Installers of solar plants need a one-pole holder for a 10 × 38 mm cylindrical fuse, clipped to a DIN rail in a combiner box. There is one in each string, often thirty side by side and touching. A technician must see which fuse has blown, open that holder by hand with the string off load, and change the fuse without tools. Opening must part the fuse from both wires, and nothing but the fuse may come loose. The fuse itself clears faults. The box cover is shut in service, and some rails stand upright.

The maker moulds and stamps electrical fittings. Its presses fold strip up to 2.5 mm thick, and its people assemble by hand, laying parts in from one side.

| Need | Target or limit |
|---|---|
| Circuit | 1000 V DC, 30 A continuous, either polarity |
| Fuse | 38 long, caps 10.3 diameter × 10, loses 3 W |
| Rail | 35 mm top-hat, 1 mm lips |
| Cover cut-out | 18 mm module; nose 45 mm long, starting 44.5 mm above the rail face |
| Whole holder, shut | at most 100 mm long, 85 mm high |
| Mass without fuse | at most 100 g; must not slide down an upright rail |
| Wires | copper, 2.5 to 25 mm², tightened to 2.5 Nm with an H2 or flat bit |
| Insulation | 8 mm through air, 14 mm over surfaces: between the two ends of the circuit, and from live metal to the rail and outside surfaces |
| Touch | 12 mm test finger reaches nothing live, shut or open |
| Changing the fuse | at most 40 N by hand; fuse end at least 15 mm above shut neighbours |
| Knock on the opened handle | 50 N sideways |
| Air in the box | −25 to 60 °C |
| Volume and works cost | 300,000 a year, at most €3.50 |

The designer's answer:

## What the numbers ask for

At 2.5 Nm an M5 screw pulls about T/(0.2d) = 2.5/(0.2 × 0.005) = 2,500 N. That is the terminal's load case. The contacts carry 30 A in hot air for years, so their force must not fade. The hand's problem is room: neighbours touch on both sides, so nobody can pinch an 18 mm handle by its flanks. A finger can only get in from the end.

## Getting the fuse out between neighbours

| Way out | Result |
|---|---|
| Fuse lies flat, carrier lifts straight up | The hand meets the full grip of both contacts and has no flanks to hold. Loses. |
| Fuse stands upright, pulled endwise | After 28 mm the lower cap passes through the upper contact. Loses. |
| Carrier only turns, to 80° | The fuse end stands 6.5 mm above the neighbours, and the inner cap comes within about 2 mm of the outer contact. Loses. |
| Carrier turns 53°, then lifts 25 mm | The fuse end stands 21 mm above the neighbours. Chosen. |

The pivot lies 12 mm from the middle and 56.5 mm above the base. The lip is 34.2 mm from it along the holder and the outer contact 22.6 mm along the fuse, so the hand feels about two thirds of that contact's grip.

The handle folds flat as the top of the nose, at 74.5 mm. An upright 25 mm grip on the 66.5 mm rim would pass the 85 mm limit.

## Turn first, lift second

Each pivot stub is 6 mm round with flats 3.6 mm apart. It turns in a 6.2 mm seat below a 3.9 mm track. Shut, the stub stands 6 mm wide across the track and cannot rise; at 53° its flats line up.

A key on the cradle runs in tracks in both shells. Its lands guide the lift over about 19 mm, and a shoulder stops it, so the carrier stays captive. Open, the key and cheek fill the width between the inner cap and the outer clip. A 2.4 mm horn stiffens the key and blocks a finger.

Two sprung tongues click into dimples when the carrier is shut, tilted and lifted.

## Contact force that outlasts warm copper

A high-strength copper alloy could conduct and spring in one piece, but costs much more than plain copper. The cost aim decides for silver-plated ETP copper with a stainless spring behind each pair of jaws.

The strip is 0.8 × 8 mm in the tail: 30/6.4 = 4.7 A/mm². The jaws stand 10.05 mm apart for a 10.3 mm cap. Each short-clip jaw moves 0.125 mm, a strain of 1.5 × 0.8 × 0.125/10.6² = 0.13%, below the 250/120,000 = 0.2% or so at which hard copper yields. The long clip's jaws open about 0.4 mm each as the cap snaps past their lips: 1.5 × 0.8 × 0.4/16² = 0.19%, too close to call. Its temper and lips have to be worked out. The steel keeps pressing as copper relaxes.

The outer cap swings in more across than along its axis, and snaps into curved seats. The inner cap arrives mostly endwise, so its jaws are flat.

## 25 mm² in an 18 mm module

Ring lugs for 25 mm² are some 30 mm long; two of them and a 45 mm nose exceed 100 mm. Cage clamps under the shoulders fit, 34.5 mm either side of the middle. The opening is 9 mm wide and 7.8 mm high, and closes to 0.15 mm.

The cage is folded from 2 mm strip, within the press limit, with a lap on top that gives 4 mm of thread. A hardened pad keeps the turning screw off the copper. The shells hold the screw head between a ledge and a keeper, so the screw draws the cage up.

## Holding an upright rail

A latch with moulded spring legs would save a part, but plastic under constant bending creeps in a hot box. A coil spring does the work instead, about 5 N on the rail by estimate. A 45° wedge bears on the lip's edge. At a friction of 0.15, the hook and latch hold 2 × 5 × 0.15 = 1.5 N, against about 1.1 N for a holder at the mass limit with its fuse.

## A lamp with no supply of its own

Two leaf contacts put a small board across the fuse. A sound fuse shorts it; a blown one leaves the difference between string and busbar voltage on it. Four 500 V resistors of 1 MΩ each pass at most 1000/4 MΩ = 0.25 mA through a diode bridge and an LED, whichever way the string is wired.

## Two shells and what goes between them

The case splits along the middle, so everything lies in one shell and the other closes it. Four rivets cost less than screws and do not work loose. Sleeves and laps on the front shell cross the seam and lengthen the surface paths.

| Piece | Material | Process and what it asks |
|---|---|---|
| Shells | PBT-GF30 V0, takes up little moisture | injection moulded; 0.6° draft, openings split at the seam |
| Handle | PA6 V0 | injection moulded; slide for the hollow; warning pad printed on the flat top |
| Cradle | PA6-GF30 V0, for the fuse's heat | injection moulded; slides for bore and tongues |
| Lens | clear red PC V0 | injection moulded |
| Latch | acetal, slides dry | injection moulded; cored |
| Clips | copper ETP, silver plated | progressive die; one thickness |
| Backing springs | stainless 301 | stamped; legs formed closer than they sit |
| Cages | DC01, case hardened, zinc plated | folded, then tapped through the lap |
| Pads | C45, hardened, zinc plated | blanked flat |
| Terminal screws | 23MnB4, zinc plated | cold headed, thread rolled |
| Rivets | C10C, nickel plated | cold headed, hollow tail |
| Indicator contacts | phosphor bronze, tinned | stamped |
| Latch spring | stainless 304 | coiled |
| Board | FR4 | etched, reflowed |

The board's components are bought. The user buys the fuse.

## Order of assembly

1. Put the lens into the handle from behind.
2. Solder the contacts to the board, lay it on the cradle and snap the cradle into the handle.
3. Spring a backing spring over each clip, lay on the pad, slide on the cage and run in the screw.
4. Lay both contact sets, the carrier and the sprung latch in the back shell.
5. Close the front shell and set four rivets.
6. Fit a fuse, cycle the carrier, and test voltage drop, insulation and lamp.

## Check against the brief

| Target | Verdict |
|---|---|
| 1000 V, 30 A, 3 W | Temperature rise to be tested in 60 °C air, thirty loaded side by side; the fuse's derating there must be worked out first |
| Fuse | Met: bore 10.6 mm, with 0.8 mm spare at the end |
| Rail | Met: recess 35.3 mm, slot 1.2 mm |
| Cut-out | Met: 18 mm wide, nose 45 mm, starting 50 − 5.5 = 44.5 mm |
| Length, height | Height met: 74.5 mm. Length about 91 mm with the latch resting on the rail's lip, but the deeper mouths take it to the full 100 mm; to be worked out |
| Mass, sliding | Estimated under 80 g; both to be tested |
| Wires, torque | Opening met: 9 × 7.8 mm for strands about 6.5 mm across; the screw has recesses for both bits. Cage strength not shown: under a thin wire even a floor with rigid ends sees (2,500 × 9/8)/(8 × 2²/6) = 530 MPa, and DC01 yields at 280 MPa at most. What case hardening adds must be worked out, or a stronger steel chosen, if need be 2.5 mm thick, with more room in the shells, as 9 + 2 × 2.5 = 14 mm passes their 13.6 mm; then to be tested at 2.5 Nm |
| Insulation between the circuit's ends, carrier open | Estimated 8.8 mm through air, about 16 mm over surfaces; to be tested |
| Insulation to the rail | Estimated above 14 mm; to be tested |
| Insulation to outside surfaces | Missed. The tail ends 2 mm inside the wire window. The screw wells give about 8.2 mm and the latch slot about 11 mm, short of 14 mm over surfaces. The windows need mouths 8 − 2 = 6 mm deeper for the path through air and wide enough for the wire's insulation, with grooves there, in the wells and in the slot for the path over surfaces. That makes the case 83 + 12 = 95 mm long, so the latch may stand out only 5 mm instead of 91 − 83 = 8 mm; all to be worked out |
| Test finger | Missed: even a 12 mm ball enters the 9 mm wire window by 6 − √(6² − 4.5²) = 2 mm, as deep as the tail, and the finger's tip is slimmer. The deeper mouths must bar it, though they are wider; that and the rest are to be tested |
| Hand force | Estimated 25 N to shut; opening, lifting and drawing the fuse to be worked out; all to be tested |
| Fuse end 15 mm up | Met: 18 mm at its lowest edge, with the fuse resting on the bore's end wall |
| 50 N knock | Strength of the key's lands, the barbs and the shell walls to be worked out, then tested |
| −25 to 60 °C | To be tested with a blown fuse, and the tongues and latch at −25 °C. At 1.98 MΩ the lamp circuit would give off 1000²/1.98 MΩ = 0.5 W, which may overheat the handle by the board in air above 40 °C. The 4 MΩ chosen halves the heat to 1000²/4 MΩ = 0.25 W, and with it the handle's rise above the air. Whether that is cool enough at 60 °C, and the lamp bright enough when string and busbar differ little, the test must show |
| Volume | Processes suit 300,000 a year |
| Works cost | Not costed; plain copper, rivets and one-sided assembly serve it, but parts and hand work must be priced against €3.50 before release |

The insulation shortfalls rely on the box cover, which guards nobody once open. Two more dangers remain. The cage has no shutter, so a wire pushed in before the clamp is fully open can pass beneath it. It needs a plastic one that rises with it; room for that has to be worked out. There is no arc chamber, so the holder must only be opened off load. The handle's top carries the printed warning DO NOT OPEN UNDER LOAD, and the box needs a load-break switch. Even with that off, sound strings can feed a faulty one through the busbar, so a clamp meter must first show no current.

The model that follows doesn't have the deeper mouths, grooves, shorter latch, shutters, printed warning and board components yet. I release it only with them; the switch is the box maker's part.

design.py (build123d, millimetres) builds the pieces and their assembly, and ends with product, the parts list, where each made piece names the folder of its shop programs. Its other words: bodies: what moves as one, the first standing still; joins: how the copies of a body hold; joints: a tree, each at 0 in the pose drawn; after: joints that move first; holds_by: the pair that keeps a setting, or hand, or load; flexible: thin and springy; stops: copies that meet at the end of a range; couples: gears, screws, belts and cables; followers: pushed along until they touch; springs: their two ends; order: each copy with the way it comes from, and how far; show: about six seconds of the product at work; set: formed after fitting; comes_out: pulls right out; bends: pressed aside as the other moves; part_of: the larger machine; limbs: a latch, tab or flap that bends as part of its piece; yearly: how many are made in a year; spec: the ratings, loads, sizes and flows of such a product; turn: leaves its place by turning; tools: tool points with their payload.

FILE: design.py
"""One-pole DIN rail holder for a 10 x 38 fuse, 1000 V DC, 30 A, with a blown-fuse lamp."""
from functools import cache
from math import cos, radians, sin, sqrt, tan

from build123d import *


draft, play = 0.6, 0.15
standing = (Align.CENTER, Align.CENTER, Align.MIN)

# Housing: x along it, the seam at y = 0. One 18 mm module with the 45 mm nose of DIN 43880.
half_length, half_width, shoulder_z, shoulder_r, edge_r = 41.5, 9, 50, 3, 0.8
nose_x, nose_wall, rim_z, wave_z, wave_r, scoop_r, scoop_depth = 22.5, 1.3, 66.5, 69.2, 5.5, 11, 1.8
panel_depth, panel_low, panel_high, apron_x, apron_z, tower_x, tower_z = 0.3, 20, 37, 23.5, 13.8, 15.2, 58.5
frame_at, frame_size, frame_width, band_half, band_z = (0, 48.2), (23.2, 6), 0.6, 6, 11.5
rivets = [(end * x, z) for x, z in ((28, 46.8), (26.2, 11)) for end in (-1, 1)]
gang_hole, gang_d, counterbore_d, counterbore_depth = (-26.2, 4.8), 3.6, 4.2, 1.8
room_depth, relief_y, wall, rib, roof_t, boss_d, spigot_d = 6.8, 7.5, 1.6, 1.4, 2, 6.4, 4.3
lap_t, lap_depth, end_lap_depth, nose_lap_z = 1.3, 5.5, 7.3, 52
step_wall, step_t, step_gap, step_z = 1.85, 0.95, 0.1, 59
rivet_d, rivet_bore, roll_d, roll_t, rivet_grip = 2, 1.3, 3.3, 0.4, 2 * (half_width - counterbore_depth)
rivet_head = [(rivet_d / 2, 0), (1.85, 0), (1.85, 0.7, 0.4), (0.8, 1, 2), (0, 1)]

# Foot for the top-hat rail TH35-7.5 of IEC 60715: the hook reaches 1.5 behind one lip, the latch 1.2 behind the other, and wedges it.
rail_half, rail_z, rail_slot, hook_x = 17.65, 5.5, 1.2, 16
latch_half, latch_top, latch_thick, latch_end, loop_bar, loop_slot = 5.8, 5.3, 3, 48.7, 1.5, (2.4, 6.8)
catch_x, wedge_x, latch_travel, runner_from, runner_to, runner_top, runner_y = 15.4, 16.6, 2.8, 21, 36.5, 3.8, 7
spring_x, spring_z, spring_length, spring_d, spring_wire, abutment_z = 20, 3.4, 10, 3.8, 0.5, 2.5
abutment_x = spring_x + spring_length

# Terminals: M5 cage clamps for 2.5 to 25 mm2.
screw_x, well_d, window_half, sill_z, window_top, nib_size = 34.5, 7, 4.5, 14.6, 25.3, (0.9, 1.4)
tail_z, tail_width, tail_end, serrations, serration = 22.4, 8, 39.1, (-2.8, -1.4, 0, 1.4, 2.8), (0.6, 6, 0.15)
thread_d, thread_pitch, shank_length, head_d, head_height = 5, 0.8, 13.5, 8, 3.5
cross_span, cross_width, cross_depth, core_d, slot_depth = 4.9, 1.2, 2.5, (2, 3), 1.2
pad_t, pad_ears, ear_length = 1, 11, 1.2
cage_t, cage_r, cage_length, cage_height, cage_travel = 2, 1, 8, 9.8, 7.65
pocket_in, pocket_out = screw_x - cage_length / 2 - 0.2, screw_x + cage_length / 2 + 0.2

# Fuse 10 x 38 of IEC 60269. The copper jaws stand only 0.25 closer than its caps; steel springs give the force.
fuse_length, cap_d, cap_length, fuse_body_d = 38, 10.3, 10, 10
clip_t, clip_r, jaw_width, jaw_gap, jaw_corner, flare, flare_length = 0.8, 1, 6, 10.05, 1.2, 22, 1.8
jaw_reach, jaw_lean, stem_x, short_clip_z = 11, 1, 28.5, 37.8
seat_reach, seat_angle, seat_flank, long_clip_u = 14.5, 10, 2.3, -17.1
backing_t, backing_r, backing_width, backing_reach = 0.5, 2, 5.5, 10.5

# Carrier, drawn shut. u runs along the fuse from its middle, v square to it.
pivot, tilt, lift, fuse_slant, pivot_u, pivot_v = Vector(12, 56.5), 53, 25, 10, 5.5, 16.5
carrier_half, hub_r, hood_r, cheek_r, eave_v, hood_v, skirt_v = 6.6, 9, 31.5, 19.2, 12.7, 8.8, 10.5
top_z, face_slope, lip_x, lip_thick, block_x, toe_x = 74.5, 30, -22.2, 2.8, -14, 11.8
seal_hole, seal_size, pocket_from, pocket_to, pocket_depth, skin = (-10.1, 71), 3.5, -6.6, 7.4, 3.2, 1.3
pip, pip_d, pip_height, lens_length, lens_width, lens_from_knee = (-15.8, 65), 1.6, 0.5, 8, 4, 6.1
barbs, barb_width, barb_height = [(-13.4, 13.6), (3, 9)], 2, 0.4
seam_v, hollow_from, hollow_to, hollow_half, hub_skirt_v = 6, -23.8, 13, 5.3, 9.5
stub_d, stub_flats, track_y = 6, 3.6, 7.8
tongue_root, tongue_t, detent, detent_r, detent_height = 15.5, 1, (23.5, -6), 1, 0.5
bore_d, trough_half, trough_v, floor_v, roof_v, horn_u, cheek_u = 10.6, 4, -4.4, -7, 7, -15, 11.6
bore_end, end_wall = 19.8, 1.2
deck_from, deck_to, deck_v, post_u, tooth = -15, 4, 14.6, -10, (-4, -1, 8)
board_from, board_to, board_width, board_t = hollow_from + 0.3, hollow_to - 0.3, 10.2, 1
lamp_u, contact_roots, contact_hole, pin_width, pin_length = -6.5, (-21, 7), 1.3, 1, 1.6
contact_t, contact_r, contact_width, contact_reach, contact_press = 0.25, 0.9, 3, 7.5, 1

# The cradle's key and horn, with the carrier tilted. Two lands on each side of the key guide the lift over 19 mm.
key_left, key_right, key_tip, key_heel, key_shoulder, key_top, key_gap = -7.7, -4.5, 19.6, 25.3, 39.8, 41.3, (31, 37.3)
key_arcs, horn_x, horn_r, horn_t, shroud = ((22.5, 27.4), (30.4, 40.2)), -17.5, 32.7, 2.4, (-9.2, 52)
key_middle = (key_left + key_right) / 2


def way(angle, length=1):
    return Vector(cos(radians(angle)), sin(radians(angle))) * length


def uv(u, v):
    """A point of the fuse's frame in the side view of the shut holder."""
    return pivot + way(-fuse_slant, u - pivot_u) + way(90 - fuse_slant, v - pivot_v)


def to_uv(point):
    """A point of that side view in the fuse's frame."""
    return Vector(pivot_u, pivot_v) + (Vector(point) - pivot).rotate(Axis.Z, fuse_slant)


def on_circle(r, v):
    """u where a circle about the pivot crosses v, on the lip's side."""
    return pivot_u - sqrt(r**2 - (v - pivot_v) ** 2)


def face_x(z, inset=0):
    """x of the slanted face, which is tangent to the hub, at height z."""
    return pivot.X + (hub_r - inset - (z - pivot.Y) * cos(radians(face_slope))) / sin(radians(face_slope))


def shut(point, angle=tilt):
    """Where a point of the tilted carrier lies when it is shut."""
    return pivot + (Vector(point) - pivot).rotate(Axis.Z, angle)


def side_plane(depth=0):
    """The side view, so far in front of the seam."""
    return Plane.XZ.offset(depth)


def placed(point, angle=0):
    return Location((point.X, 0, point.Y), (0, angle, 0))


fuse_at = placed(uv(0, 0), fuse_slant)
lens_at = placed(Vector(face_x(top_z), top_z) + way(-face_slope, lens_from_knee), fuse_slant)
lens_face = Plane(Rot(0, face_slope - fuse_slant, 0))
tilted = placed(pivot, tilt) * placed(-pivot)
carrier_at = tilted * fuse_at


def span(x0, x1, z0, z1, r=0):
    """A rectangle by its sides."""
    return outline([(x0, z0, r), (x1, z0, r), (x1, z1, r), (x0, z1, r)])


def outline(corners):
    """A face through corners (x, y) or (x, y, radius)."""
    face = Face(Wire.make_polygon([tuple(c)[:2] for c in corners]))
    for x, y, r in (tuple(c) for c in corners if len(tuple(c)) == 3 and tuple(c)[2]):
        face = face.fillet_2d(r, [face.vertices().sort_by_distance((x, y, 0))[0]])
    return face if face.normal_at().Z > 0 else -face


def both_sides(half):
    return [(-p[0], p[1]) for p in map(tuple, reversed(half))] + [tuple(p)[:2] for p in half]


def drafted(sketch, amount, mode=Mode.ADD):
    """Extrudes the sketch with walls that lean in by the draft."""
    plane = sketch.workplanes[0]
    for prism in extrude(amount=amount, mode=Mode.PRIVATE).solids():
        walls = [f for f in prism.faces() if abs(f.normal_at().dot(plane.z_dir)) < 0.5]
        add(prism.draft(walls, plane, draft if amount > 0 else -draft), mode=mode)


def strip(line, t, radii):
    """The section of bent strip along a middle line, with one inside radius or one for each bend."""
    with BuildSketch(mode=Mode.PRIVATE) as section:
        with BuildLine():
            FilletPolyline(*line, radius=[r + t / 2 for r in radii] if isinstance(radii, list) else radii + t / 2)
        trace(line_width=t)
    return section.sketch


def wave(z, r, blend):
    """All above height z, with the round dip at the middle of the nose."""
    with BuildSketch(mode=Mode.PRIVATE) as dip:
        add(span(-30, 30, z, 80))
        with Locations((0, wave_z)):
            Circle(r)
        fillet([v for v in dip.vertices() if abs(v.X) < 10], blend)
    return dip.sketch


@cache
def shell_blank():
    """The outside of the front shell, before it is hollowed."""
    nose_z = rim_z - (nose_x - face_x(rim_z)) * tan(radians(face_slope))
    with BuildPart() as blank:
        with BuildSketch(side_plane()) as s:
            add(outline([(-half_length, 1.2, 1.5), (-20, 0), (half_length, 0, 2), (half_length, shoulder_z, shoulder_r),
                         (nose_x, shoulder_z), (nose_x, nose_z), (face_x(rim_z), rim_z, 6), (-nose_x, rim_z),
                         (-nose_x, shoulder_z), (-half_length, shoulder_z, shoulder_r)]))
        drafted(s, half_width)
        fillet(blank.faces().sort_by(Axis.Y)[0].edges(), edge_r)
        with BuildSketch(side_plane(half_width)) as s:  # rail recess with its fixed hook
            add(outline([(-21.5, -1), (21.5, -1), (rail_half + 0.1, 2.5, 2), (rail_half + 0.1, rail_z + 0.1), (-rail_half - 0.1, rail_z + 0.1),
                         (-rail_half - 0.1, rail_z - rail_slot - 0.1), (-hook_x, rail_z - rail_slot - 0.1), (-hook_x, 2.8, 1)]))
        drafted(s, -half_width, Mode.SUBTRACT)
        with BuildSketch(side_plane(half_width)) as s:  # dip in the rim
            add(wave(rim_z + 0.05, wave_r + 0.3, 3))
        drafted(s, -half_width, Mode.SUBTRACT)
    return blank.part


inner_x, roof_z, base_z, partition = nose_x - nose_wall, shoulder_z - roof_t, rail_z + wall, pocket_in - 1.2
floor_z, screw_z = sill_z - cage_t - wall, tail_z + clip_t + pad_t
step_x, roof_lap_z = step_wall - nose_x, roof_z + 0.25 - lap_t
arm_u = (clip_t / 2 - stem_x - uv(0, clip_t / 2 - seat_reach).X) / cos(radians(fuse_slant))


@cache
def shell():
    """What both shells have in common, on the front side of the seam."""
    past, guide_x, in_wall = half_length + 1, stem_x - clip_t - 0.15, pocket_out + 1
    ledge_z = screw_z + shank_length - 0.1
    keeper_z, stop_r = ledge_z + head_height + 0.3, pivot.X + inner_x
    stop_u, seat_u, seat_v = long_clip_u - jaw_width / 2 - 0.5, long_clip_u + jaw_width / 2 + 0.1, -seat_reach - backing_t
    jaws_low, jaws_high = short_clip_z - jaw_width / 2 - 0.1, short_clip_z + jaw_width / 2 + 0.1
    with BuildPart() as half:
        add(shell_blank())
        with BuildSketch(side_plane()) as s:  # the room, open at the top for the carrier
            add(outline([(-pocket_out, 2.7, 0.6), (-20.6, 1.7), (-rail_half - wall, 3), (-rail_half - wall, base_z, 1), (pocket_out, base_z),
                         (pocket_out, roof_z, 0.6), (inner_x, roof_z, 0.6), (inner_x, top_z), (1 - inner_x, top_z), (1 - inner_x, 65),
                         (step_x, 63.5), (step_x, roof_z), (-pocket_out, roof_z, 0.6)]))
        drafted(s, room_depth, Mode.SUBTRACT)
        with BuildSketch(side_plane(room_depth)):  # thinner wall where nothing runs
            add(outline([(-partition - 0.5, 15), (-22, 15, 1), (-22, base_z + 1, 1), (22, base_z + 1, 1), (22, key_tip + 2), (key_left - 1.2, key_tip + 2),
                         (key_left - 1.2, 62, 1), (1.5 - inner_x, 62, 1), (1.5 - inner_x, 42.5), (-partition - 0.5, 42.5)]))
        extrude(amount=relief_y - room_depth, mode=Mode.SUBTRACT)

        # Arcs and upright track for the lands of the cradle's key, whose ends are the stops; keyhole with a flared mouth
        # for the pivot stub; 1.5 of air beside the jaws, so that no creepage starts there
        with BuildSketch(side_plane(room_depth)):
            with Locations(pivot):
                for inside, outside in reversed(key_arcs):
                    Circle(outside)
                    Circle(inside, mode=Mode.SUBTRACT)
            add(outline([(key_left, pivot.Y), (key_left, 0), (partition + 0.5, 0), (partition + 0.5, 23.5), shut((key_right + 0.3, pivot.Y))]), mode=Mode.INTERSECT)
            add(outline([(key_left, key_heel), (key_right, key_heel), (key_right, top_z), (key_middle - 0.1, top_z),
                         (key_middle - 0.1, key_shoulder + lift), (key_left, key_shoulder + lift)]))
            with Locations(pivot):
                Circle(stub_d / 2 + 0.1)
                add(outline(both_sides([(stub_flats / 2 + play, 0), (stub_flats / 2 + play, 6.5), (stub_flats / 2 + 1.5, 10.5)])))
            add([span(2.5 - inner_x, key_left - 1.1, 28.5, 50), span(14, partition + 0.5, jaws_low - 1, jaws_high + 1)])
        extrude(amount=track_y - room_depth, mode=Mode.SUBTRACT)
        open_at = shut(uv(*detent), -tilt)
        with Locations(side_plane(room_depth)), Locations(uv(*detent), open_at, open_at + (0, lift)):  # dimples: shut, tilted, lifted
            Cone(detent_r - 0.1, detent_r - 0.5, 0.4, align=standing, mode=Mode.SUBTRACT)
        with BuildSketch(side_plane(room_depth)):  # notch that clears the handle's pip
            add(span(pip[0] - 1.2, pip[0] + 2, pip[1] - 1.2, top_z, 0.8))
        extrude(amount=carrier_half + pip_height + 0.05 - room_depth, mode=Mode.SUBTRACT)
        with Locations((-nose_x, 0, rim_z + scoop_r - scoop_depth)):  # scoop for the finger under the lip
            Cylinder(scoop_r, 8, rotation=(0, 90, 0), mode=Mode.SUBTRACT)

        # Ribs that seat the clips and shut their springs in, wall in the cages, take the screwdriver's push and keep the screws
        arm_z = uv(arm_u, seat_v).Y - 0.2
        ribs = [span(guide_x - rib, guide_x, jaws_low - rib, jaws_low), span(guide_x - rib, partition + 0.5, jaws_high, keeper_z + rib),
                outline([(-guide_x, tail_z + 2), (rib - guide_x, tail_z + 2), (rib - guide_x, arm_z - rib - 0.3, 0.5), uv(seat_u + rib, seat_v - rib),
                         uv(seat_u + rib, seat_v + 2), uv(seat_u, seat_v + 2), uv(seat_u, seat_v), (-guide_x, arm_z, 1)])]
        shelves = [corner for low, high, reach in ((floor_z, sill_z - cage_t, in_wall), (ledge_z - rib, ledge_z, in_wall), (keeper_z, keeper_z + rib, pocket_out - rib))
                   for corner in ((pocket_in, low), (reach, low), (reach, high), (pocket_in, high))]
        terminal_wall = [(partition, floor_z), *shelves[1:], (pocket_in, roof_z + 1), (partition, roof_z + 1)]
        for region in ribs + [outline([(end * x, z) for x, z in terminal_wall]) for end in (-1, 1)]:
            with BuildSketch(side_plane(track_y)) as s:
                add(region)
            drafted(s, -track_y)
        with BuildSketch(side_plane(track_y)) as s:  # curved wall that keeps the fuse home as it swings in, and holds the long clip down
            with Locations(pivot):
                Circle(stop_r + rib)
                Circle(stop_r, mode=Mode.SUBTRACT)
            add(outline([(0.5 - nose_x, 53), uv(stop_u, 8), uv(stop_u, -8), (0.5 - nose_x, 38)]), mode=Mode.INTERSECT)
            add(outline([uv(u, v) for u, v in ((stop_u, -4.2), (stop_u - rib, -3), (stop_u - rib, clip_t - seat_reach + 0.1), (stop_u, clip_t - seat_reach + 0.1))]))
        drafted(s, -track_y)

        # The latch's channel, with the spring's abutment, and its grooves; wire windows; slots for the tails and pads
        channel = outline([(hook_x, -1), (past, -1), (past, rail_z), (abutment_x + rib, rail_z), (abutment_x + rib, abutment_z),
                           (abutment_x, abutment_z), (abutment_x, rail_z), (hook_x, rail_z)])
        grooves = [span(x0, x1, latch_top - latch_thick - 0.2, runner_top + 0.2)
                   for x0, x1 in ((runner_from - 0.08, abutment_x - 0.1), (abutment_x + rib + 0.1, runner_to + latch_travel + 0.08))]
        windows = [span(end * (pocket_out - 0.2), end * past, sill_z, window_top) for end in (-1, 1)]
        slots = [span(end * (partition - 0.5), end * (pocket_in + 0.5), tail_z - 0.1, screw_z + 0.1) for end in (-1, 1)]
        for region, depth in ((channel, latch_half + 0.2), (grooves, runner_y + 0.2), (windows, window_half), (slots, pad_ears / 2 + 0.1)):
            with BuildSketch(side_plane()) as s:
                add(region)
            drafted(s, depth, Mode.SUBTRACT)
        for end in (-1, 1):
            with BuildSketch(Plane.YZ.offset(end * pocket_out)):  # nib under the tail's end
                add(span(-window_half - 1, nib_size[0] - window_half, tail_z - nib_size[1], tail_z, 0.5))
            extrude(amount=end * (half_length - pocket_out - 0.4))
            with Locations((end * screw_x, 0, keeper_z - 1)):  # screwdriver well, narrower than the screw's head
                Cylinder(well_d / 2, shoulder_z - keeper_z + 2, align=standing, mode=Mode.SUBTRACT)
                Cylinder(thread_d / 2 + 0.3, 2 * (head_height + rib), mode=Mode.SUBTRACT)
        with BuildSketch(side_plane(room_depth)) as s:  # bosses
            with Locations(*rivets):
                Circle(boss_d / 2)
            with Locations(gang_hole):
                Circle(gang_d / 2 + wall)
            with Locations((rivets[-1][0], base_z + 1)):
                Rectangle(boss_d - 2, 3)
            add(span(-past, past, 0, roof_z + 1), mode=Mode.INTERSECT)
        drafted(s, -room_depth)
        add(end_bands(), mode=Mode.SUBTRACT)

        # Sunk side panel with its raised frame, and the holes
        with BuildSketch(side_plane(half_width - panel_depth)):
            lower = [(apron_x, apron_z, 1.5), (apron_x, panel_low, 1.8), (past, panel_low), (past, panel_high), (tower_x, panel_high)]
            add(outline([*[(-x, *rest) for x, *rest in reversed(lower)], *lower,
                         (tower_x, tower_z - 4, 1.5), (tower_x - 7, tower_z, 3), (-tower_x, tower_z, 1.8)]))
            with Locations(frame_at):
                RectangleRounded(*frame_size, 1, mode=Mode.SUBTRACT)
                RectangleRounded(*[size - 2 * frame_width for size in frame_size], 1 - frame_width)
        extrude(amount=1, mode=Mode.SUBTRACT)
        with Locations(side_plane(half_width)):
            with Locations(*rivets):
                Hole(counterbore_d / 2, counterbore_depth)
            with Locations(gang_hole):
                Hole(gang_d / 2)
    return half.part


def end_bands():
    """The shallow bands that run from the wire windows over the shoulders and round the wells."""
    with BuildPart(mode=Mode.PRIVATE) as bands:
        with BuildSketch(Plane.YZ.offset(half_length - 1)):
            add(span(-band_half, band_half, band_z, rim_z, 2))
        extrude(amount=2)
        with BuildSketch(Plane.XY.offset(shoulder_z - shoulder_r)):
            with Locations((screw_x + 10, 0)):
                SlotCenterToCenter(20, 2 * band_half)
        extrude(amount=shoulder_r + 1)
        mirror(about=Plane.YZ)
        with BuildSketch(side_plane(half_width)) as s:
            add(span(panel_depth - half_length, half_length - panel_depth, 0, shoulder_z - panel_depth, shoulder_r - panel_depth))
        drafted(s, -2 * half_width, Mode.SUBTRACT)
    return bands.part


def laps(gap=0):
    """What the front shell carries across the seam into the back one, and how deep. They keep 14 of creepage from
    live metal to the rivets, the gang hole and the latch spring, and shut the seam of the end walls."""
    lap_x, low, high = pocket_out - 0.1, floor_z - lap_t + 0.25, floor_z + 0.25
    with BuildSketch(mode=Mode.PRIVATE) as inner:
        with Locations(*rivets):  # sleeves round the back shell's spigots
            Circle(boss_d / 2 + 0.05 + gap)
        add(span(-half_length, half_length, 0, roof_z + 0.25 + gap), mode=Mode.INTERSECT)
        add([span(end * 28, end * (lap_x + 0.5), low - gap, high + gap) for end in (-1, 1)])  # second floors under the cages
        add(span(-26, step_x - 0.2, roof_lap_z - gap, roof_lap_z + lap_t + gap))  # corner of the nose over the long clip
        add(span(inner_x + 0.2 - lap_t - gap, 26, roof_lap_z - gap, roof_lap_z + lap_t + gap))  # and over the short one
        add(span(inner_x + 0.2 - lap_t - gap, inner_x + 0.2 + gap, roof_z, nose_lap_z + gap))
    ends = [span(end * (lap_x - gap), end * (lap_x + lap_t + gap), z0 - gap, z1 + gap)
            for end in (-1, 1) for z0, z1 in ((low, sill_z), (window_top, roof_z - 0.4))]
    return [(inner.sketch, lap_depth + gap), (ends, end_lap_depth + gap)]


def make_front_shell():
    with BuildPart() as front:
        add(shell())
        for region, depth in laps():
            with BuildSketch(side_plane(room_depth)) as s:
                add(region)
            drafted(s, -room_depth - depth)
        with BuildSketch(side_plane()) as s:  # stepped seam in the nose's end wall: 14 of creepage from the fuse's outer cap to a hand
            add(span(step_x - step_t, step_x, roof_lap_z + 0.3, step_z))
        drafted(s, -lap_depth)
        with BuildSketch(side_plane(-lap_depth)) as s:  # sockets
            with Locations(*rivets):
                Circle(spigot_d / 2 + 0.1)
        drafted(s, 2 * lap_depth + 0.1, Mode.SUBTRACT)
        with Locations(side_plane(half_width)), Locations(*rivets):
            Hole(rivet_d / 2 + 0.05)
    return front.part


def make_back_shell():
    with BuildPart() as back:
        add(shell().mirror(Plane.XZ))
        for region, depth in laps(play):
            with BuildSketch(side_plane()) as s:
                add(region)
            drafted(s, -depth, Mode.SUBTRACT)
        with BuildSketch(side_plane()) as s:  # rebate for the front shell's step, with a lead-in for the fuse onto the curved wall
            left, low, high = step_x - step_t - step_gap, roof_lap_z - play, step_z + play
            add(outline([(left, low), (step_x + 0.5, low), (step_x + 2.5, low - 3), (step_x + 2.5, high), (left, high)]))
        drafted(s, -lap_depth - play, Mode.SUBTRACT)
        with BuildSketch(side_plane(-lap_depth - play)) as s:  # spigots
            with Locations(*rivets):
                Circle(spigot_d / 2)
        drafted(s, 2 * lap_depth + play)
        with BuildSketch(side_plane(lap_depth)) as s:
            with Locations(*rivets):
                Circle(rivet_d / 2 + 0.2)
        drafted(s, -lap_depth - half_width, Mode.SUBTRACT)
    return back.part


def make_rivet():
    """Semi-tubular, its tail rolled over on the back shell."""
    with BuildPart() as rivet:
        with BuildSketch(Plane.XZ):
            add(outline([*rivet_head, (0, 1 - rivet_grip), (rivet_bore / 2, 1 - rivet_grip), (rivet_bore / 2, -rivet_grip - roll_t),
                         (roll_d / 2, -rivet_grip - roll_t), (roll_d / 2, -rivet_grip), (rivet_d / 2, -rivet_grip)]))
        revolve(axis=Axis.Z)
    return rivet.part


@cache
def handle_hollow():
    """The room for board and lens, open toward the fuse, with a ledge over the board."""
    ceiling, depth = top_z - skin, 20
    grow = (depth + seam_v) * tan(radians(draft))
    with BuildPart(mode=Mode.PRIVATE) as hollow:
        with BuildSketch(side_plane()):
            add(outline([uv(hollow_from + 1, deck_v), (-15, 64.8, 0.5), (-12.6, 64.8, 0.5), (-11.8, 67.9, 0.5), (pocket_from, 67.9, 0.5),
                         (pocket_from + 1.2, ceiling, 0.5), (face_x(ceiling, skin), ceiling, 2), (face_x(62.6, skin), 62.6, 4), (19, 59, 4),
                         uv(hollow_to - 0.4, deck_v)]))
        extrude(amount=hollow_half, both=True)
        with BuildSketch(Plane(fuse_at).offset(deck_v)) as s:
            Rectangle(2 * half_length, 2 * hollow_half - wall)
        drafted(s, depth, Mode.INTERSECT)
        with BuildSketch(Plane(fuse_at).offset(-depth)) as s:
            add(span(hollow_from - grow, hollow_to + grow, -hollow_half - grow, hollow_half + grow))
        drafted(s, depth + deck_v + board_t + play)
        with BuildSketch(Plane(lens_at).offset(-3)) as s:
            SlotOverall(lens_length + 0.06, lens_width + 0.06, rotation=90)
        drafted(s, 4.5)
    return hollow.part


def make_handle():
    below, lip_z = rim_z - 5, top_z - lip_thick
    knee, toe_z = (face_x(top_z), top_z, 3), rim_z + (face_x(rim_z) - toe_x) * tan(radians(face_slope))
    hub_from, hub_to, hood_top = pivot + way(90 - face_slope, hub_r), uv(pivot_u + hub_r, pivot_v), pivot + way(167, hood_r)
    cheek_low, cheek_high, hood_tip = (uv(on_circle(r, v), v) for r, v in ((cheek_r, seam_v), (cheek_r, eave_v), (hood_r, hood_v)))
    with BuildPart() as handle:
        with BuildSketch(side_plane()) as s:  # grip, as wide as the housing; it lies on the rim when shut
            add(outline([(block_x, below), (toe_x, below), (toe_x, toe_z), knee, (lip_x, top_z, 0.5), (lip_x, lip_z - 0.3),
                         (lip_x + 1.2, lip_z - 0.3), (lip_x + 1.8, lip_z), (block_x, lip_z, 0.8)]))
            add(wave(rim_z, wave_r, 3.3), mode=Mode.INTERSECT)
        drafted(s, half_width - 0.1)
        fillet(handle.faces().sort_by(Axis.Y)[0].edges().filter_by_position(Axis.Z, rim_z + 2, top_z), 0.35)
        with BuildSketch(side_plane()) as s:  # body, with the hub and the hood that fill the housing's mouth
            with BuildLine():
                Polyline(hood_top, (block_x - 2.3, rim_z + 0.2), (block_x + 1, rim_z + 0.2), (block_x + 1, lip_z - 1), (face_x(lip_z - 1), lip_z - 1), hub_from)
                RadiusArc(hub_from, hub_to, hub_r)
                Polyline(hub_to, uv(hollow_to + 0.9, eave_v), uv(hollow_to + 0.9, hub_skirt_v),  # skirt between the inner contact and the nose's seam
                         uv(hollow_to - 0.5, hub_skirt_v), uv(cheek_u, seam_v), cheek_low)
                RadiusArc(cheek_low, cheek_high, cheek_r)
                Polyline(cheek_high, uv(hollow_from + 0.1, eave_v), uv(hollow_from + 0.1, hood_v), hood_tip)
                RadiusArc(hood_tip, hood_top, hood_r)
            make_face()
        drafted(s, carrier_half)
        with BuildSketch(side_plane()) as s:  # skirt beside the indicator contact
            add(outline([uv(hollow_from + 1, eave_v + 0.5), uv(hollow_from + 1, skirt_v), uv(post_u, skirt_v), uv(post_u, eave_v + 0.5)]))
        drafted(s, carrier_half - 0.5)
        with BuildSketch(side_plane(half_width)) as s:  # cored side of the grip
            add(outline([(pocket_from, below), (pocket_to, below), (pocket_to, top_z - skin - (pocket_to - face_x(top_z - skin, skin)) * tan(radians(face_slope))),
                         (face_x(top_z - skin, skin), top_z - skin, 2), (pocket_from, top_z - skin)]))
            add(wave(rim_z + wall, wave_r - wall, 3.3 + wall), mode=Mode.INTERSECT)
        drafted(s, -pocket_depth, Mode.SUBTRACT)
        with BuildSketch(side_plane(half_width)) as s:  # hole for a sealing wire
            with Locations(seal_hole):
                Rectangle(seal_size, seal_size)
        drafted(s, -half_width, Mode.SUBTRACT)
        with BuildSketch(side_plane(carrier_half)):  # pivot stub; its flats stand upright only at full tilt
            with Locations(pivot):
                Circle(stub_d / 2)
                Rectangle(stub_flats, 2 * stub_d, rotation=tilt, mode=Mode.INTERSECT)
        extrude(amount=track_y - play - carrier_half)
        with Locations(side_plane(carrier_half)), Locations(pip):
            Cone(pip_d / 2, pip_d / 2 - pip_height, pip_height, align=standing)
        with BuildSketch(side_plane(carrier_half)):  # windows for the cradle's barbs, and a notch for its tooth
            with Locations(*[uv(u, v + 0.6 - play) for u, v in barbs]):
                Rectangle(barb_width + 0.4, 1.2, rotation=-fuse_slant)
            add(outline([uv(tooth[0] - 0.1, 0), uv(tooth[1] + 0.1, 0), uv(tooth[1] + 0.1, tooth[2] + play), uv(tooth[0] - 0.1, tooth[2] + play)]))
        extrude(amount=-2, mode=Mode.SUBTRACT)
        mirror(about=Plane.XZ)
        add(handle_hollow(), mode=Mode.SUBTRACT)
    return handle.part


def fuse_bore(length):
    with BuildPart(mode=Mode.PRIVATE) as bore:
        with BuildSketch(Plane.YZ.offset(bore_end - length)) as s:
            Circle(bore_d / 2 + length * tan(radians(draft)))
        drafted(s, length)
    return bore.part


def cradle_slots(length):
    """The gaps behind the two tongues and the slot for the indicator contact, open toward the end wall."""
    grow = length * tan(radians(draft))
    gaps = [span(end * (trough_half + 0.1 - grow), end * (carrier_half - tongue_t + grow), floor_v - 0.2 - grow, trough_v + 0.2 + grow) for end in (-1, 1)]
    slot = span(-contact_width / 2 - 0.3 - grow, contact_width / 2 + 0.3 + grow, bore_d / 2 - 0.7 - grow, roof_v + 1)
    with BuildPart(mode=Mode.PRIVATE) as slots:
        for start, region in ((tongue_root, gaps), (cheek_u - 0.3, slot)):
            with BuildSketch(Plane.YZ.offset(start + length)) as s:
                add(region)
            drafted(s, -length)
    return slots.part


def key_point(x, z, r=0):
    """A corner of the tilted carrier in the fuse's frame."""
    point = to_uv(shut((x, z)))
    return point.X, point.Y, r


def make_cradle():
    """In the fuse's frame. Narrow where the jaws pass; elsewhere it fills the housing's width, and so walls the inner cap off from the long clip."""
    end, inner, tongue_tip = bore_end, hollow_half - 0.2, detent[0] + detent_r + 0.2
    hub = Vector(pivot_u, pivot_v)
    cheek_top, cheek_side = Vector(on_circle(cheek_r, seam_v), seam_v), hub + way(160 + tilt + fuse_slant, cheek_r)
    horn_foot, horn_heel = (key_point(x, pivot.Y - sqrt(horn_r**2 - (pivot.X - x) ** 2))[:2] for x in (horn_x, key_middle))
    left, right = key_left + 0.1, key_right - 0.1
    with BuildPart() as cradle:
        with BuildSketch(side_plane()) as s:  # round-bottomed trough
            add(span(horn_u, cheek_u, floor_v - 1, trough_v))
        drafted(s, trough_half)
        Cylinder(-floor_v, fuse_length, rotation=(0, 90, 0), mode=Mode.INTERSECT)
        with BuildSketch(side_plane()) as s:  # end wall and roof: a closed frame round the inner cap
            add(outline([(cheek_u - 1, trough_v - 0.2), (cheek_u - 1, floor_v + 0.2), (end + end_wall, floor_v + 0.2, 1), (end + end_wall, roof_v, 1), (cheek_u - 1, roof_v),
                         (cheek_u - 1, bore_d / 2), (end, bore_d / 2, 0.4), (end, trough_v - 0.2)]))
        drafted(s, trough_half)
        with BuildSketch(side_plane()) as s:  # horn: a web that stiffens the key and keeps a finger out of the mouth when lifted
            with BuildLine():
                Polyline(horn_heel, key_point(key_middle, key_heel - 1.5)[:2], (tongue_tip - 0.3, floor_v + 0.6), key_point(horn_x, 63.6)[:2], horn_foot)
                RadiusArc(horn_foot, horn_heel, -horn_r)
            make_face()
        drafted(s, horn_t / 2)
        with BuildSketch(side_plane()) as s:  # cheek round the fuse's body
            add(outline([cheek_top, cheek_side, key_point(*shroud, 3), key_point(key_left, shroud[1] - 5), key_point(key_left, key_tip, 0.6), key_point(key_right, key_heel, 1),
                         key_point(key_right, key_gap[1] - 2), (tongue_root, floor_v - 1), (tongue_root, floor_v), (tongue_tip, floor_v, 0.5), (tongue_tip, trough_v, 1),
                         (cheek_u, trough_v, 0.5), (cheek_u, seam_v)]))
            with BuildLine():
                Line(cheek_side, cheek_top)
                RadiusArc(cheek_top, cheek_side, -cheek_r)
            make_face()
        drafted(s, carrier_half)
        with BuildSketch(side_plane(carrier_half)):  # lands that run in the shells' tracks; the upper one's shoulder ends the lift
            for land in ([(left, key_tip + 0.4, 0.5), (right, key_heel + 0.05, 1), (right, key_gap[0], 0.5), (left, key_gap[0], 0.5)],
                         [(left, key_gap[1], 0.6), (right, key_gap[1], 0.6), (right, key_top, 0.5), (key_middle, key_top, 0.5), (key_middle, key_shoulder), (left, key_shoulder)]):
                add(outline([key_point(*corner) for corner in land]))
        extrude(amount=track_y - 0.1 - carrier_half)
        with Locations(side_plane(carrier_half)), Locations(detent):  # snaps 0.3 deep into the shell's dimples
            Cone(detent_r, detent_r - detent_height, detent_height, align=standing)
        with BuildSketch(side_plane()) as s:  # deck that carries the board, on two posts
            add(outline([(post_u, seam_v - 1), (cheek_u - 0.5, seam_v - 1), (cheek_u - 0.5, roof_v), (deck_to, roof_v, 0.5), (deck_to, deck_v),
                         (deck_from, deck_v), (deck_from, deck_v - wall), (post_u, deck_v - wall, 0.5)]))
        drafted(s, inner)
        with BuildSketch(side_plane(inner)) as s:
            add(span(post_u + wall, deck_to - barb_width, roof_v, deck_v - wall, 0.6))
        drafted(s, -inner, Mode.SUBTRACT)
        with BuildSketch(side_plane()) as s:  # tooth that takes the handle's pull off the barbs
            add(span(tooth[0], tooth[1], seam_v - 0.3, tooth[2]))
        drafted(s, carrier_half)
        for u, v in barbs:
            with BuildSketch(Plane.YZ.offset(u)):
                add(outline([(0.5 - inner, v), (-hollow_half - barb_height, v), (-hollow_half - barb_height, v + 0.2), (-inner, v + 0.9), (0.5 - inner, v + 0.9)]))
            extrude(amount=barb_width / 2 - 0.1, both=True)
        mirror(about=Plane.XZ)
        add([fuse_bore(fuse_length), cradle_slots(20)], mode=Mode.SUBTRACT)
    return cradle.part


def make_lens():
    """Goes in from behind; its light guide stands on the board, astride the LED."""
    foot = (fuse_at.inverse() * lens_at).position.Z - deck_v - board_t - play
    with BuildPart() as lens:
        with BuildSketch(Plane.XY.offset(-3)):
            SlotOverall(lens_length - 0.2, lens_width - 0.2, rotation=90)
        extrude(amount=5)
        split(bisect_by=lens_face.offset(-skin))
        split(bisect_by=lens_face.offset(-0.3), keep=Keep.BOTTOM)
        with Locations(lens_face.offset(-0.3)):  # pips that spread the light
            with Locations(*[(0.7 * row + 0.1, 0.8 * k - 0.4 * (count - 1)) for row, count in enumerate((7, 8, 9, 8, 7), -2) for k in range(count)]):
                Cone(0.3, 0.1, 0.15, align=standing)
        with BuildSketch(lens_face.offset(-skin)):  # flange and light guide
            with Locations((0.5, 0)):
                RectangleRounded(lens_width + 2, lens_length + 0.4, 1)
        extrude(amount=1.2, dir=(0, 0, -1))
        with BuildSketch(Plane.XY.offset(-1.6)) as s:
            add(span(-2.2, 0.2, -lens_length / 2, lens_length / 2))
        drafted(s, 1.6 - foot)
        with Locations((0, 0, -foot)):
            Box(2 * lens_width, 5.2, 5.2, mode=Mode.SUBTRACT)
    return lens.part


def make_indicator_board():
    with BuildPart() as board:
        with BuildSketch():
            add(span(board_from, board_to, -board_width / 2, board_width / 2))
            with Locations(*[(u, 0) for u in contact_roots]):
                Circle(contact_hole / 2, mode=Mode.SUBTRACT)
        extrude(amount=board_t)
    return board.part


skid_z = cap_d / 2 - deck_v - contact_press
contact_line = [(0, pin_length), (0, -1.8), (contact_reach, skid_z), (contact_reach + 1.5, skid_z + 0.9)]


def make_indicator_contact():
    """A leaf that trails on a fuse cap; its pin is soldered in the board."""
    with BuildPart() as contact:
        with BuildSketch(Plane.XZ):
            add(strip(contact_line, contact_t, contact_r))
        extrude(amount=contact_width / 2, both=True)
        with BuildSketch(Plane.YZ):
            add([span(end * pin_width / 2, end * contact_width, 0, 2 * pin_length) for end in (-1, 1)])
        extrude(amount=1, both=True, mode=Mode.SUBTRACT)
    return contact.part


crest = Vector(jaw_gap / 2 + clip_t / 2, jaw_reach)
jaw_root = crest + Vector(tan(radians(jaw_lean)), -1) * (jaw_reach - clip_t / 2)
seat = Vector(crest.X + (cap_d + clip_t) / 2 * (1 / cos(radians(seat_angle)) - 1), seat_reach)
waist, lip = seat + way(-90 - seat_angle, seat_flank), seat + way(90 + seat_angle, seat_flank)
short_jaws = both_sides([jaw_root, crest, crest + way(90 - flare, flare_length)]), [clip_r] * 4
long_jaws = both_sides([jaw_root, waist, seat, lip, lip + way(90 - flare, flare_length)]), [clip_r, cap_d / 2, *[clip_r] * 4, cap_d / 2, clip_r]
backing_way = (waist - jaw_root).normalized()
backing_root = jaw_root + Vector(1 - backing_way.X, -1) * (clip_t + backing_t) / 2
backing_line = both_sides([backing_root, backing_root + backing_way * backing_reach])
tail_mid = tail_z + clip_t / 2
long_tail = [(jaw_width / 2, clip_t / 2), (arm_u - long_clip_u, clip_t / 2),
             *[tuple(to_uv((x, tail_mid)) - (long_clip_u, -seat_reach))[:2] for x in (clip_t / 2 - stem_x, -tail_end)]]
short_tail = [(jaw_width / 2, clip_t / 2), (tail_mid - short_clip_z, clip_t / 2), (tail_mid - short_clip_z, stem_x - tail_end)]


def clip(jaws, tail):
    """Two flared jaws with clipped corners, on a strip that ends in the terminal."""
    line, radii = jaws
    corner_z = line[0][1] - jaw_corner
    with BuildPart() as part:
        with BuildSketch(Plane.YZ):
            add(strip(line, clip_t, radii))
        extrude(amount=jaw_width, both=True)
        with BuildSketch(Plane.XZ):
            add(outline([*both_sides([(jaw_width / 2, -1), (jaw_width / 2, corner_z)]), (0, corner_z + jaw_width / 2)]))
        extrude(amount=half_width, both=True, mode=Mode.INTERSECT)
        with BuildSketch(Plane.XZ):
            add(strip(tail, clip_t, clip_r))
        extrude(amount=tail_width / 2, both=True)
    return part.part


def make_long_clip():
    """Its seats are curved to the cap, which snaps in past their lips."""
    return clip(long_jaws, long_tail)


def make_short_clip():
    """Its cap comes in endwise and bends the jaws just so far that they lie flat along it."""
    return clip(short_jaws, short_tail)


def make_backing_spring():
    with BuildPart() as spring:
        with BuildSketch(Plane.YZ):
            add(strip(backing_line, backing_t, backing_r))
        extrude(amount=backing_width / 2, both=True)
    return spring.part


cage_y, cage_roof, cage_lap = window_half + cage_t / 2, cage_height + cage_t / 2, cage_height + 1.5 * cage_t + 0.05
cage_line = [(cage_r - window_half, cage_roof), (cage_y, cage_roof), (cage_y, -cage_t / 2), (-cage_y, -cage_t / 2), (-cage_y, cage_lap), (cage_y, cage_lap)]


def make_cage():
    """Folded with a lap on top and case hardened; the thread runs through both layers, 0.8 d in all."""
    with BuildPart() as cage:
        with BuildSketch(Plane.YZ):
            add(strip(cage_line, cage_t, cage_r))
        extrude(amount=cage_length / 2, both=True)
        with Locations((0, 0, cage_lap + cage_t)):
            Hole(thread_d / 2, 3 * cage_t)
        with Locations(*[(x, 0, 0) for x in serrations]):
            Box(*serration, align=(Align.CENTER, Align.CENTER, Align.MAX), mode=Mode.SUBTRACT)
    return cage.part


ear_x = -cage_length / 2 - 0.1
pad_outline = [(x, y) for y, x in both_sides([(tail_width / 2, cage_length / 2), (tail_width / 2, ear_x), (pad_ears / 2, ear_x), (pad_ears / 2, ear_x - ear_length)])]


def make_pressure_pad():
    """Keeps the screw's tip off the copper; its ears lie between the cage and the clip's stem."""
    with BuildPart() as pad:
        with BuildSketch():
            add(outline(pad_outline))
        extrude(amount=pad_t)
    return pad.part


def make_terminal_screw():
    """Pan head with a slot and a cross for the bit H2 of ISO 4757. The core is coned; the wings' ends are upright"""
    top = shank_length + head_height
    with BuildPart() as screw:
        with BuildSketch(Plane.XZ):
            add(outline([(0, 0), (thread_d / 2 - 0.6, 0), (thread_d / 2, 0.6), (thread_d / 2, shank_length),
                         (head_d / 2, shank_length), (head_d / 2, top, 1), (core_d[1] / 2, top), (core_d[0] / 2, top - cross_depth), (0, top - cross_depth)]))
        revolve(axis=Axis.Z)
        with BuildSketch(Plane.XY.offset(top)):
            Rectangle(cross_span, cross_width)
            Rectangle(cross_width, cross_span)
        extrude(amount=-cross_depth, mode=Mode.SUBTRACT)
        with Locations((0, 0, top)):
            Box(2 * head_d, cross_width, 2 * slot_depth, mode=Mode.SUBTRACT)
    return screw.part


def latch_pockets():
    """The spring's bed between two cored grooves, and the notch for the shells' abutment."""
    bed, floor = spring_d / 2 + 0.15, spring_z - spring_d / 2 - 0.05
    beds = [span(spring_x, abutment_x + 3, y0, y1) for y0, y1 in ((-bed, bed), (bed + 1, latch_half - 1.2), (-bed - 1, 1.2 - latch_half))]
    notch = span(abutment_x - latch_travel - 0.3, abutment_x + rib + 0.3, -half_width, half_width)
    core = span(abutment_x + 4.2, 40, 1.2 - latch_half, latch_half - 1.2, 0.6)
    with BuildPart(mode=Mode.PRIVATE) as pockets:
        for region, z in ((beds, floor), (notch, abutment_z - 0.3), (core, latch_top - 1.8)):
            with BuildSketch(Plane.XY.offset(rail_z)) as s:
                add(region)
            drafted(s, z - rail_z)
    return pockets.part


def make_rail_latch():
    under, catch_z, belly = latch_top - latch_thick, rail_z - rail_slot, 0.5
    with BuildPart() as latch:
        for amount in (-5, 5):
            with BuildSketch(Plane.XY.offset(runner_top)) as s:
                add(outline([(catch_x - 1, -latch_half), (latch_end, -latch_half, 2.5), (latch_end, latch_half, 2.5), (catch_x - 1, latch_half)]))
            drafted(s, amount)
        with BuildSketch(Plane.XZ):  # the ramp under the nose rides over the rail's lip; the one above it clamps the lip's edge
            add(outline([(catch_x, runner_top), (rail_half + 0.6, belly), (34, belly), (39, under), (50, under), (50, latch_top),
                         (wedge_x + latch_top - catch_z, latch_top), (wedge_x, catch_z), (catch_x, catch_z)]))
        extrude(amount=half_width, both=True, mode=Mode.INTERSECT)
        fillet(latch.faces().sort_by(Axis.Z)[-1].edges().sort_by(Axis.X)[1:], 0.4)
        with BuildSketch(Plane.XY.offset(under)):
            add(span(runner_from, runner_to, -runner_y, runner_y))
        extrude(amount=runner_top - under)
        add(latch_pockets(), mode=Mode.SUBTRACT)
        with BuildSketch(Plane.XY.offset(under)) as s:  # foot that a screwdriver levers against
            add(span(latch_end - loop_bar, latch_end - 0.05, -1.2, 1.2, 0.4))
        drafted(s, 0.2 - under)
        with BuildSketch(Plane.XY.offset(latch_top)):  # screwdriver slot and the point beside it
            with Locations((latch_end - loop_bar - loop_slot[0] / 2, 0)):
                RectangleRounded(*loop_slot, 0.4)
        extrude(amount=-latch_thick, mode=Mode.SUBTRACT)
        with Locations((latch_end - loop_bar + 0.55, 0, latch_top)):
            Cone(0.5, 0.2, 0.7, align=standing)
    return latch.part


def make_latch_spring():
    with BuildPart() as spring:
        with BuildSketch():
            Circle(spring_d / 2)
            Circle(spring_d / 2 - spring_wire, mode=Mode.SUBTRACT)
        extrude(amount=spring_length)
    return spring.part


def make_fuse_body():
    with BuildPart() as body:
        Cylinder(fuse_body_d / 2, fuse_length - 2 * cap_length, rotation=(0, 90, 0))
    return body.part


def make_fuse_cap():
    with BuildPart() as cap:
        with BuildSketch(Plane.YZ.offset(fuse_length / 2 - cap_length)):
            Circle(cap_d / 2)
        extrude(amount=cap_length)
        fillet(cap.edges().sort_by(Axis.X)[-1], 0.9)
    return cap.part

clips_at = [fuse_at * Pos(long_clip_u, 0, -seat_reach), Location((stem_x, 0, short_clip_z), (0, -90, 0))]
spring_from = (spring_x, 0, spring_z)

if __name__ == "__main__":
    rivet, cage, screw, cap = make_rivet(), make_cage(), make_terminal_screw(), make_fuse_cap()
    backing, pad, contact = make_backing_spring(), make_pressure_pad(), make_indicator_contact()
    assembly = Compound(children=[
        Location() * make_back_shell(),  # Back shell-1
        Location() * make_front_shell(),  # Front shell-1
        *[Location((x, -rivet_grip / 2, z), (90, 0, 0)) * rivet for x, z in rivets],  # Rivet
        clips_at[0] * make_long_clip(),  # Long clip-1
        clips_at[1] * make_short_clip(),  # Short clip-1
        *[place * backing for place in clips_at],  # Backing spring
        *[Pos(x, 0, sill_z) * cage for x in (-screw_x, screw_x)],  # Cage
        *[Rot(0, 0, a) * Pos(screw_x, 0, tail_z + clip_t) * pad for a in (180, 0)],  # Pressure pad
        *[Pos(x, 0, screw_z) * screw for x in (-screw_x, screw_x)],  # Terminal screw
        Location() * make_rail_latch(),  # Rail latch-1
        Location(spring_from, (0, 90, 0)) * make_latch_spring(),  # Latch spring-1
        tilted * make_handle(),  # Handle-1
        tilted * lens_at * make_lens(),  # Lens-1
        carrier_at * make_cradle(),  # Cradle-1
        carrier_at * Pos(0, 0, deck_v) * make_indicator_board(),  # Indicator board-1
        *[carrier_at * Pos(u, 0, deck_v) * contact for u in contact_roots],  # Indicator contact
        carrier_at * make_fuse_body(),  # Fuse body-1
        *[carrier_at * Rot(0, 0, a) * cap for a in (180, 0)],  # Fuse cap
    ])

grey = "#d6d6d2 plastic"
terminals, clips, caps = {1: -screw_x, 2: screw_x}, {1: "Long clip-1", 2: "Short clip-1"}, ["Fuse cap-1", "Fuse cap-2"]
along, up = Plane(carrier_at).x_dir, Plane(carrier_at).z_dir
sides = {"Front": -1, "Back": 1}
fuse, fuse_home = "fuse link 10x38 gPV 1000 V DC 30 A", fuse_length / 2 - bore_end
product = {
    "name": "DIN rail fuse holder 10x38, one pole",
    "yearly": 300000,
    "part_of": "solar combiner box",
    "pieces": {
        "Back shell": {"folder": "back_shell", "material": "PBT-GF30 V0", "finish": grey},
        "Front shell": {"folder": "front_shell", "material": "PBT-GF30 V0", "finish": grey},
        "Rivet": {"folder": "rivet", "material": "cold-heading steel C10C", "finish": "nickel", "set": True},
        "Long clip": {"folder": "long_clip", "material": "copper ETP", "finish": "silver", "flexible": True},
        "Short clip": {"folder": "short_clip", "material": "copper ETP", "finish": "silver", "flexible": True},
        "Backing spring": {"folder": "backing_spring", "material": "stainless spring steel 301", "finish": "stainless steel", "flexible": True},
        "Cage": {"folder": "cage", "material": "steel DC01", "finish": "zinc steel",
                 "threads": [{"male": False, "d": thread_d, "pitch": thread_pitch, "from": [0, 0, cage_lap + cage_t / 2], "to": [0, 0, cage_height]}]},
        "Pressure pad": {"folder": "pressure_pad", "material": "steel C45", "finish": "zinc steel"},
        "Terminal screw": {"folder": "terminal_screw", "material": "bolt steel 23MnB4", "finish": "zinc steel",
                           "threads": [{"male": True, "d": thread_d, "pitch": thread_pitch, "from": [0, 0, 0], "to": [0, 0, shank_length - thread_pitch]}]},
        "Rail latch": {"folder": "rail_latch", "material": "acetal (POM)", "finish": "#7cc22a plastic"},
        "Latch spring": {"folder": "latch_spring", "material": "stainless steel 304", "finish": "stainless steel"},
        "Handle": {"folder": "handle", "material": "PA6 V0", "finish": grey},
        "Cradle": {"folder": "cradle", "material": "PA6-GF30 V0", "finish": grey},
        "Lens": {"folder": "lens", "material": "PC V0", "finish": "#a02820 translucent plastic"},
        "Indicator board": {"folder": "indicator_board", "material": "FR4", "finish": "green plastic"},
        "Indicator contact": {"folder": "indicator_contact", "material": "phosphor bronze", "finish": "tin", "flexible": True},
        "Fuse body": {"bought": fuse, "material": "steatite", "finish": "white ceramic", "grams": 4},
        "Fuse cap": {"bought": fuse, "material": "copper", "finish": "nickel", "grams": 2},
    },
    "bodies": {
        "housing": [],
        "carrier": ["Handle-1", "Cradle-1", "Lens-1", "Indicator board-1", "Indicator contact-1", "Indicator contact-2"],
        "fuse": ["Fuse body-1", *caps],
        "latch": ["Rail latch-1"],
        **{f"screw {n}": [f"Terminal screw-{n}"] for n in terminals},
        **{f"cage {n}": [f"Cage-{n}"] for n in terminals},
    },
    "joins": [
        *[[f"Rivet-{n}", "Back shell-1", "stake"] for n in range(1, 5)],
        *[[f"Backing spring-{n}", clip_name, "clamp"] for n, clip_name in clips.items()],
        *[[f"Indicator contact-{n}", "Indicator board-1", "solder"] for n in (1, 2)],
        ["Cradle-1", "Handle-1", "snap"],
    ],
    "joints": [
        {"name": "carrier", "type": "turn-slide", "on": "housing", "moves": "carrier", "at": [pivot.X, 0, pivot.Y], "axis": [0, 0, 1], "about": [0, 1, 0],
         "range": {"slide": [0, lift], "turn": [-tilt, 0]}, "holds_by": ["Back tongue", "Back shell-1"]},  # lifts only at full tilt, turns only when down
        {"name": "fuse", "type": "slide", "on": "carrier", "moves": "fuse", "at": carrier_at.position, "axis": -along,
         "range": [fuse_home, fuse_length + 6], "comes_out": True, "holds_by": ["Indicator contact-2", "Fuse cap-2"], "after": {"carrier.slide": lift}},
        {"name": "latch", "type": "slide", "on": "housing", "moves": "latch", "at": [runner_from, 0, runner_top], "axis": [1, 0, 0], "range": [0, latch_travel]},
        # The screws also float 0.3 between ledge and keeper
        *[{"name": f"screw {n}", "type": "hinge", "on": "housing", "moves": f"screw {n}", "at": [x, 0, tail_z], "axis": [0, 0, -1],
           "range": [0, 360 * cage_travel / thread_pitch]} for n, x in terminals.items()],
        *[{"name": f"cage {n}", "type": "slide", "on": "housing", "moves": f"cage {n}", "at": [x, 0, sill_z], "axis": [0, 0, 1],
           "range": [0, cage_travel]} for n, x in terminals.items()],
    ],
    "limbs": [{"name": f"{side} tongue", "of": "Cradle-1", "axis": up * -y, "range": [0, 3],
               "at": (carrier_at * Pos(tongue_root, y * (carrier_half - tongue_t / 2), detent[1])).position,
               "box": [[tongue_root, y * 6.5 - 1, floor_v - 0.1], [detent[0] + 2, y * 6.5 + 1, trough_v + 0.1]]} for side, y in sides.items()],
    "followers": [{"joint": f"{side} tongue", "between": [f"{side} tongue", f"{side} shell-1"], "toward": -1} for side in sides],
    "couples": [{"follows": f"cage {n}", "drive": f"screw {n}", "ratio": thread_pitch / 360, "between": [f"Cage-{n}", f"Terminal screw-{n}"]} for n in terminals],
    "stops": [
        *[{"joint": joint, "at": at, "between": [copy, "Back shell-1"]} for joint, at, copy in (
            ("carrier.turn", -tilt, "Handle-1"), ("carrier.turn", 0, "Cradle-1"), ("carrier.slide", 0, "Handle-1"), ("carrier.slide", lift, "Cradle-1"),
            ("latch", 0, "Rail latch-1"), ("latch", latch_travel, "Rail latch-1"), ("cage 1", 0, "Cage-1"), ("cage 2", 0, "Cage-2"))],
        *[{"joint": f"cage {n}", "at": cage_travel, "between": [f"Cage-{n}", clip_name]} for n, clip_name in clips.items()],
        {"joint": "fuse", "at": fuse_home, "between": ["Fuse cap-2", "Cradle-1"]},
    ],
    "bends": [*[[clip_name, f"Fuse cap-{n}"] for n, clip_name in clips.items()],
              *[["Indicator contact-1", copy] for copy in ("Fuse body-1", *caps)], ["Indicator contact-2", "Fuse cap-2"]],
    "springs": [{"copy": "Latch spring-1", "from": ["latch", spring_from], "to": ["housing", Vector(spring_from) + (spring_length, 0, 0)]}],
    "order": [
        {"group": "carrier", "steps": [
            {"put": ["Handle-1"]},
            {"put": ["Lens-1"], "from": -up, "travel": 30},
            {"group": "cradle", "steps": [
                {"put": ["Cradle-1"]},
                {"group": "lamp", "steps": [{"put": ["Indicator board-1"]}, {"put": ["Indicator contact-1", "Indicator contact-2"], "from": -up, "travel": 5}]},
                {"put": ["@lamp"], "path": [up * 3.5, along * -3.6, up * 12]}]},
            {"put": ["@cradle"], "from": -up, "travel": 20}]},
        *[{"group": f"pole {n}", "steps": [
            {"put": [clips[n]]},
            {"put": [f"Backing spring-{n}"], "from": -Plane(clips_at[n - 1]).z_dir, "travel": 14},
            {"put": [f"Pressure pad-{n}"], "from": [0, 0, 1], "travel": 5},
            {"put": [f"Cage-{n}"], "from": [x / screw_x, 0, 0], "travel": 12},
            {"put": [f"Terminal screw-{n}"], "from": [0, 0, 1], "travel": 8}]} for n, x in terminals.items()],
        {"group": "sprung latch", "steps": [{"put": ["Rail latch-1"]}, {"put": ["Latch spring-1"], "from": [0, 0, 1], "travel": 6}]},
        {"put": ["Back shell-1"]},
        *[{"put": [copy], "from": [0, -1, 0], "travel": 20} for copy in ("@pole 1", "@pole 2", "@carrier", "@sprung latch", "Front shell-1")],
        {"put": [f"Rivet-{n}" for n in range(1, 5)], "from": [0, -1, 0], "travel": 20},
        {"put": ["Fuse body-1", *caps], "from": -along, "travel": 45},
    ],
    "show": [
        {"move": {"screw 1": 1800, "screw 2": 1800, "latch": latch_travel}, "seconds": 0.7},
        {"move": {"carrier.turn": -tilt, "latch": 0}, "seconds": 0.9},
        {"light": True, "seconds": 0.7},
        {"light": False, "move": {"carrier.turn": 0}, "seconds": 0.9},
        {"move": {"carrier.slide": lift}, "seconds": 0.7},
        {"move": {"fuse": fuse_length + 6}, "seconds": 0.7},
        {"move": {"fuse": 0}, "seconds": 0.7},
        {"move": {"carrier.slide": 0}, "seconds": 0.6},
        {"move": {"carrier.turn": -tilt}, "seconds": 0.8},
    ],
    "spec": {
        "volts": 1000, "amps": 30, "hz": 0, "ka": 20, "watts_lost": 3, "ip": 20, "grams": 70, "size": [89.7, 18, None],
        "loads": [*[{"joint": f"screw {n}", "newton_metres": 2.5} for n in terminals], {"joint": "carrier.turn", "newtons": 50}],
        "mates": [["Back shell-1", "DIN foot"], ["Long clip-1", "holder 10x38"]],
        "swap": {"pull": [0, 0, 1], "grip": "Handle-1", "release": "carrier.turn", "live": False, "tools": False},
    },
}
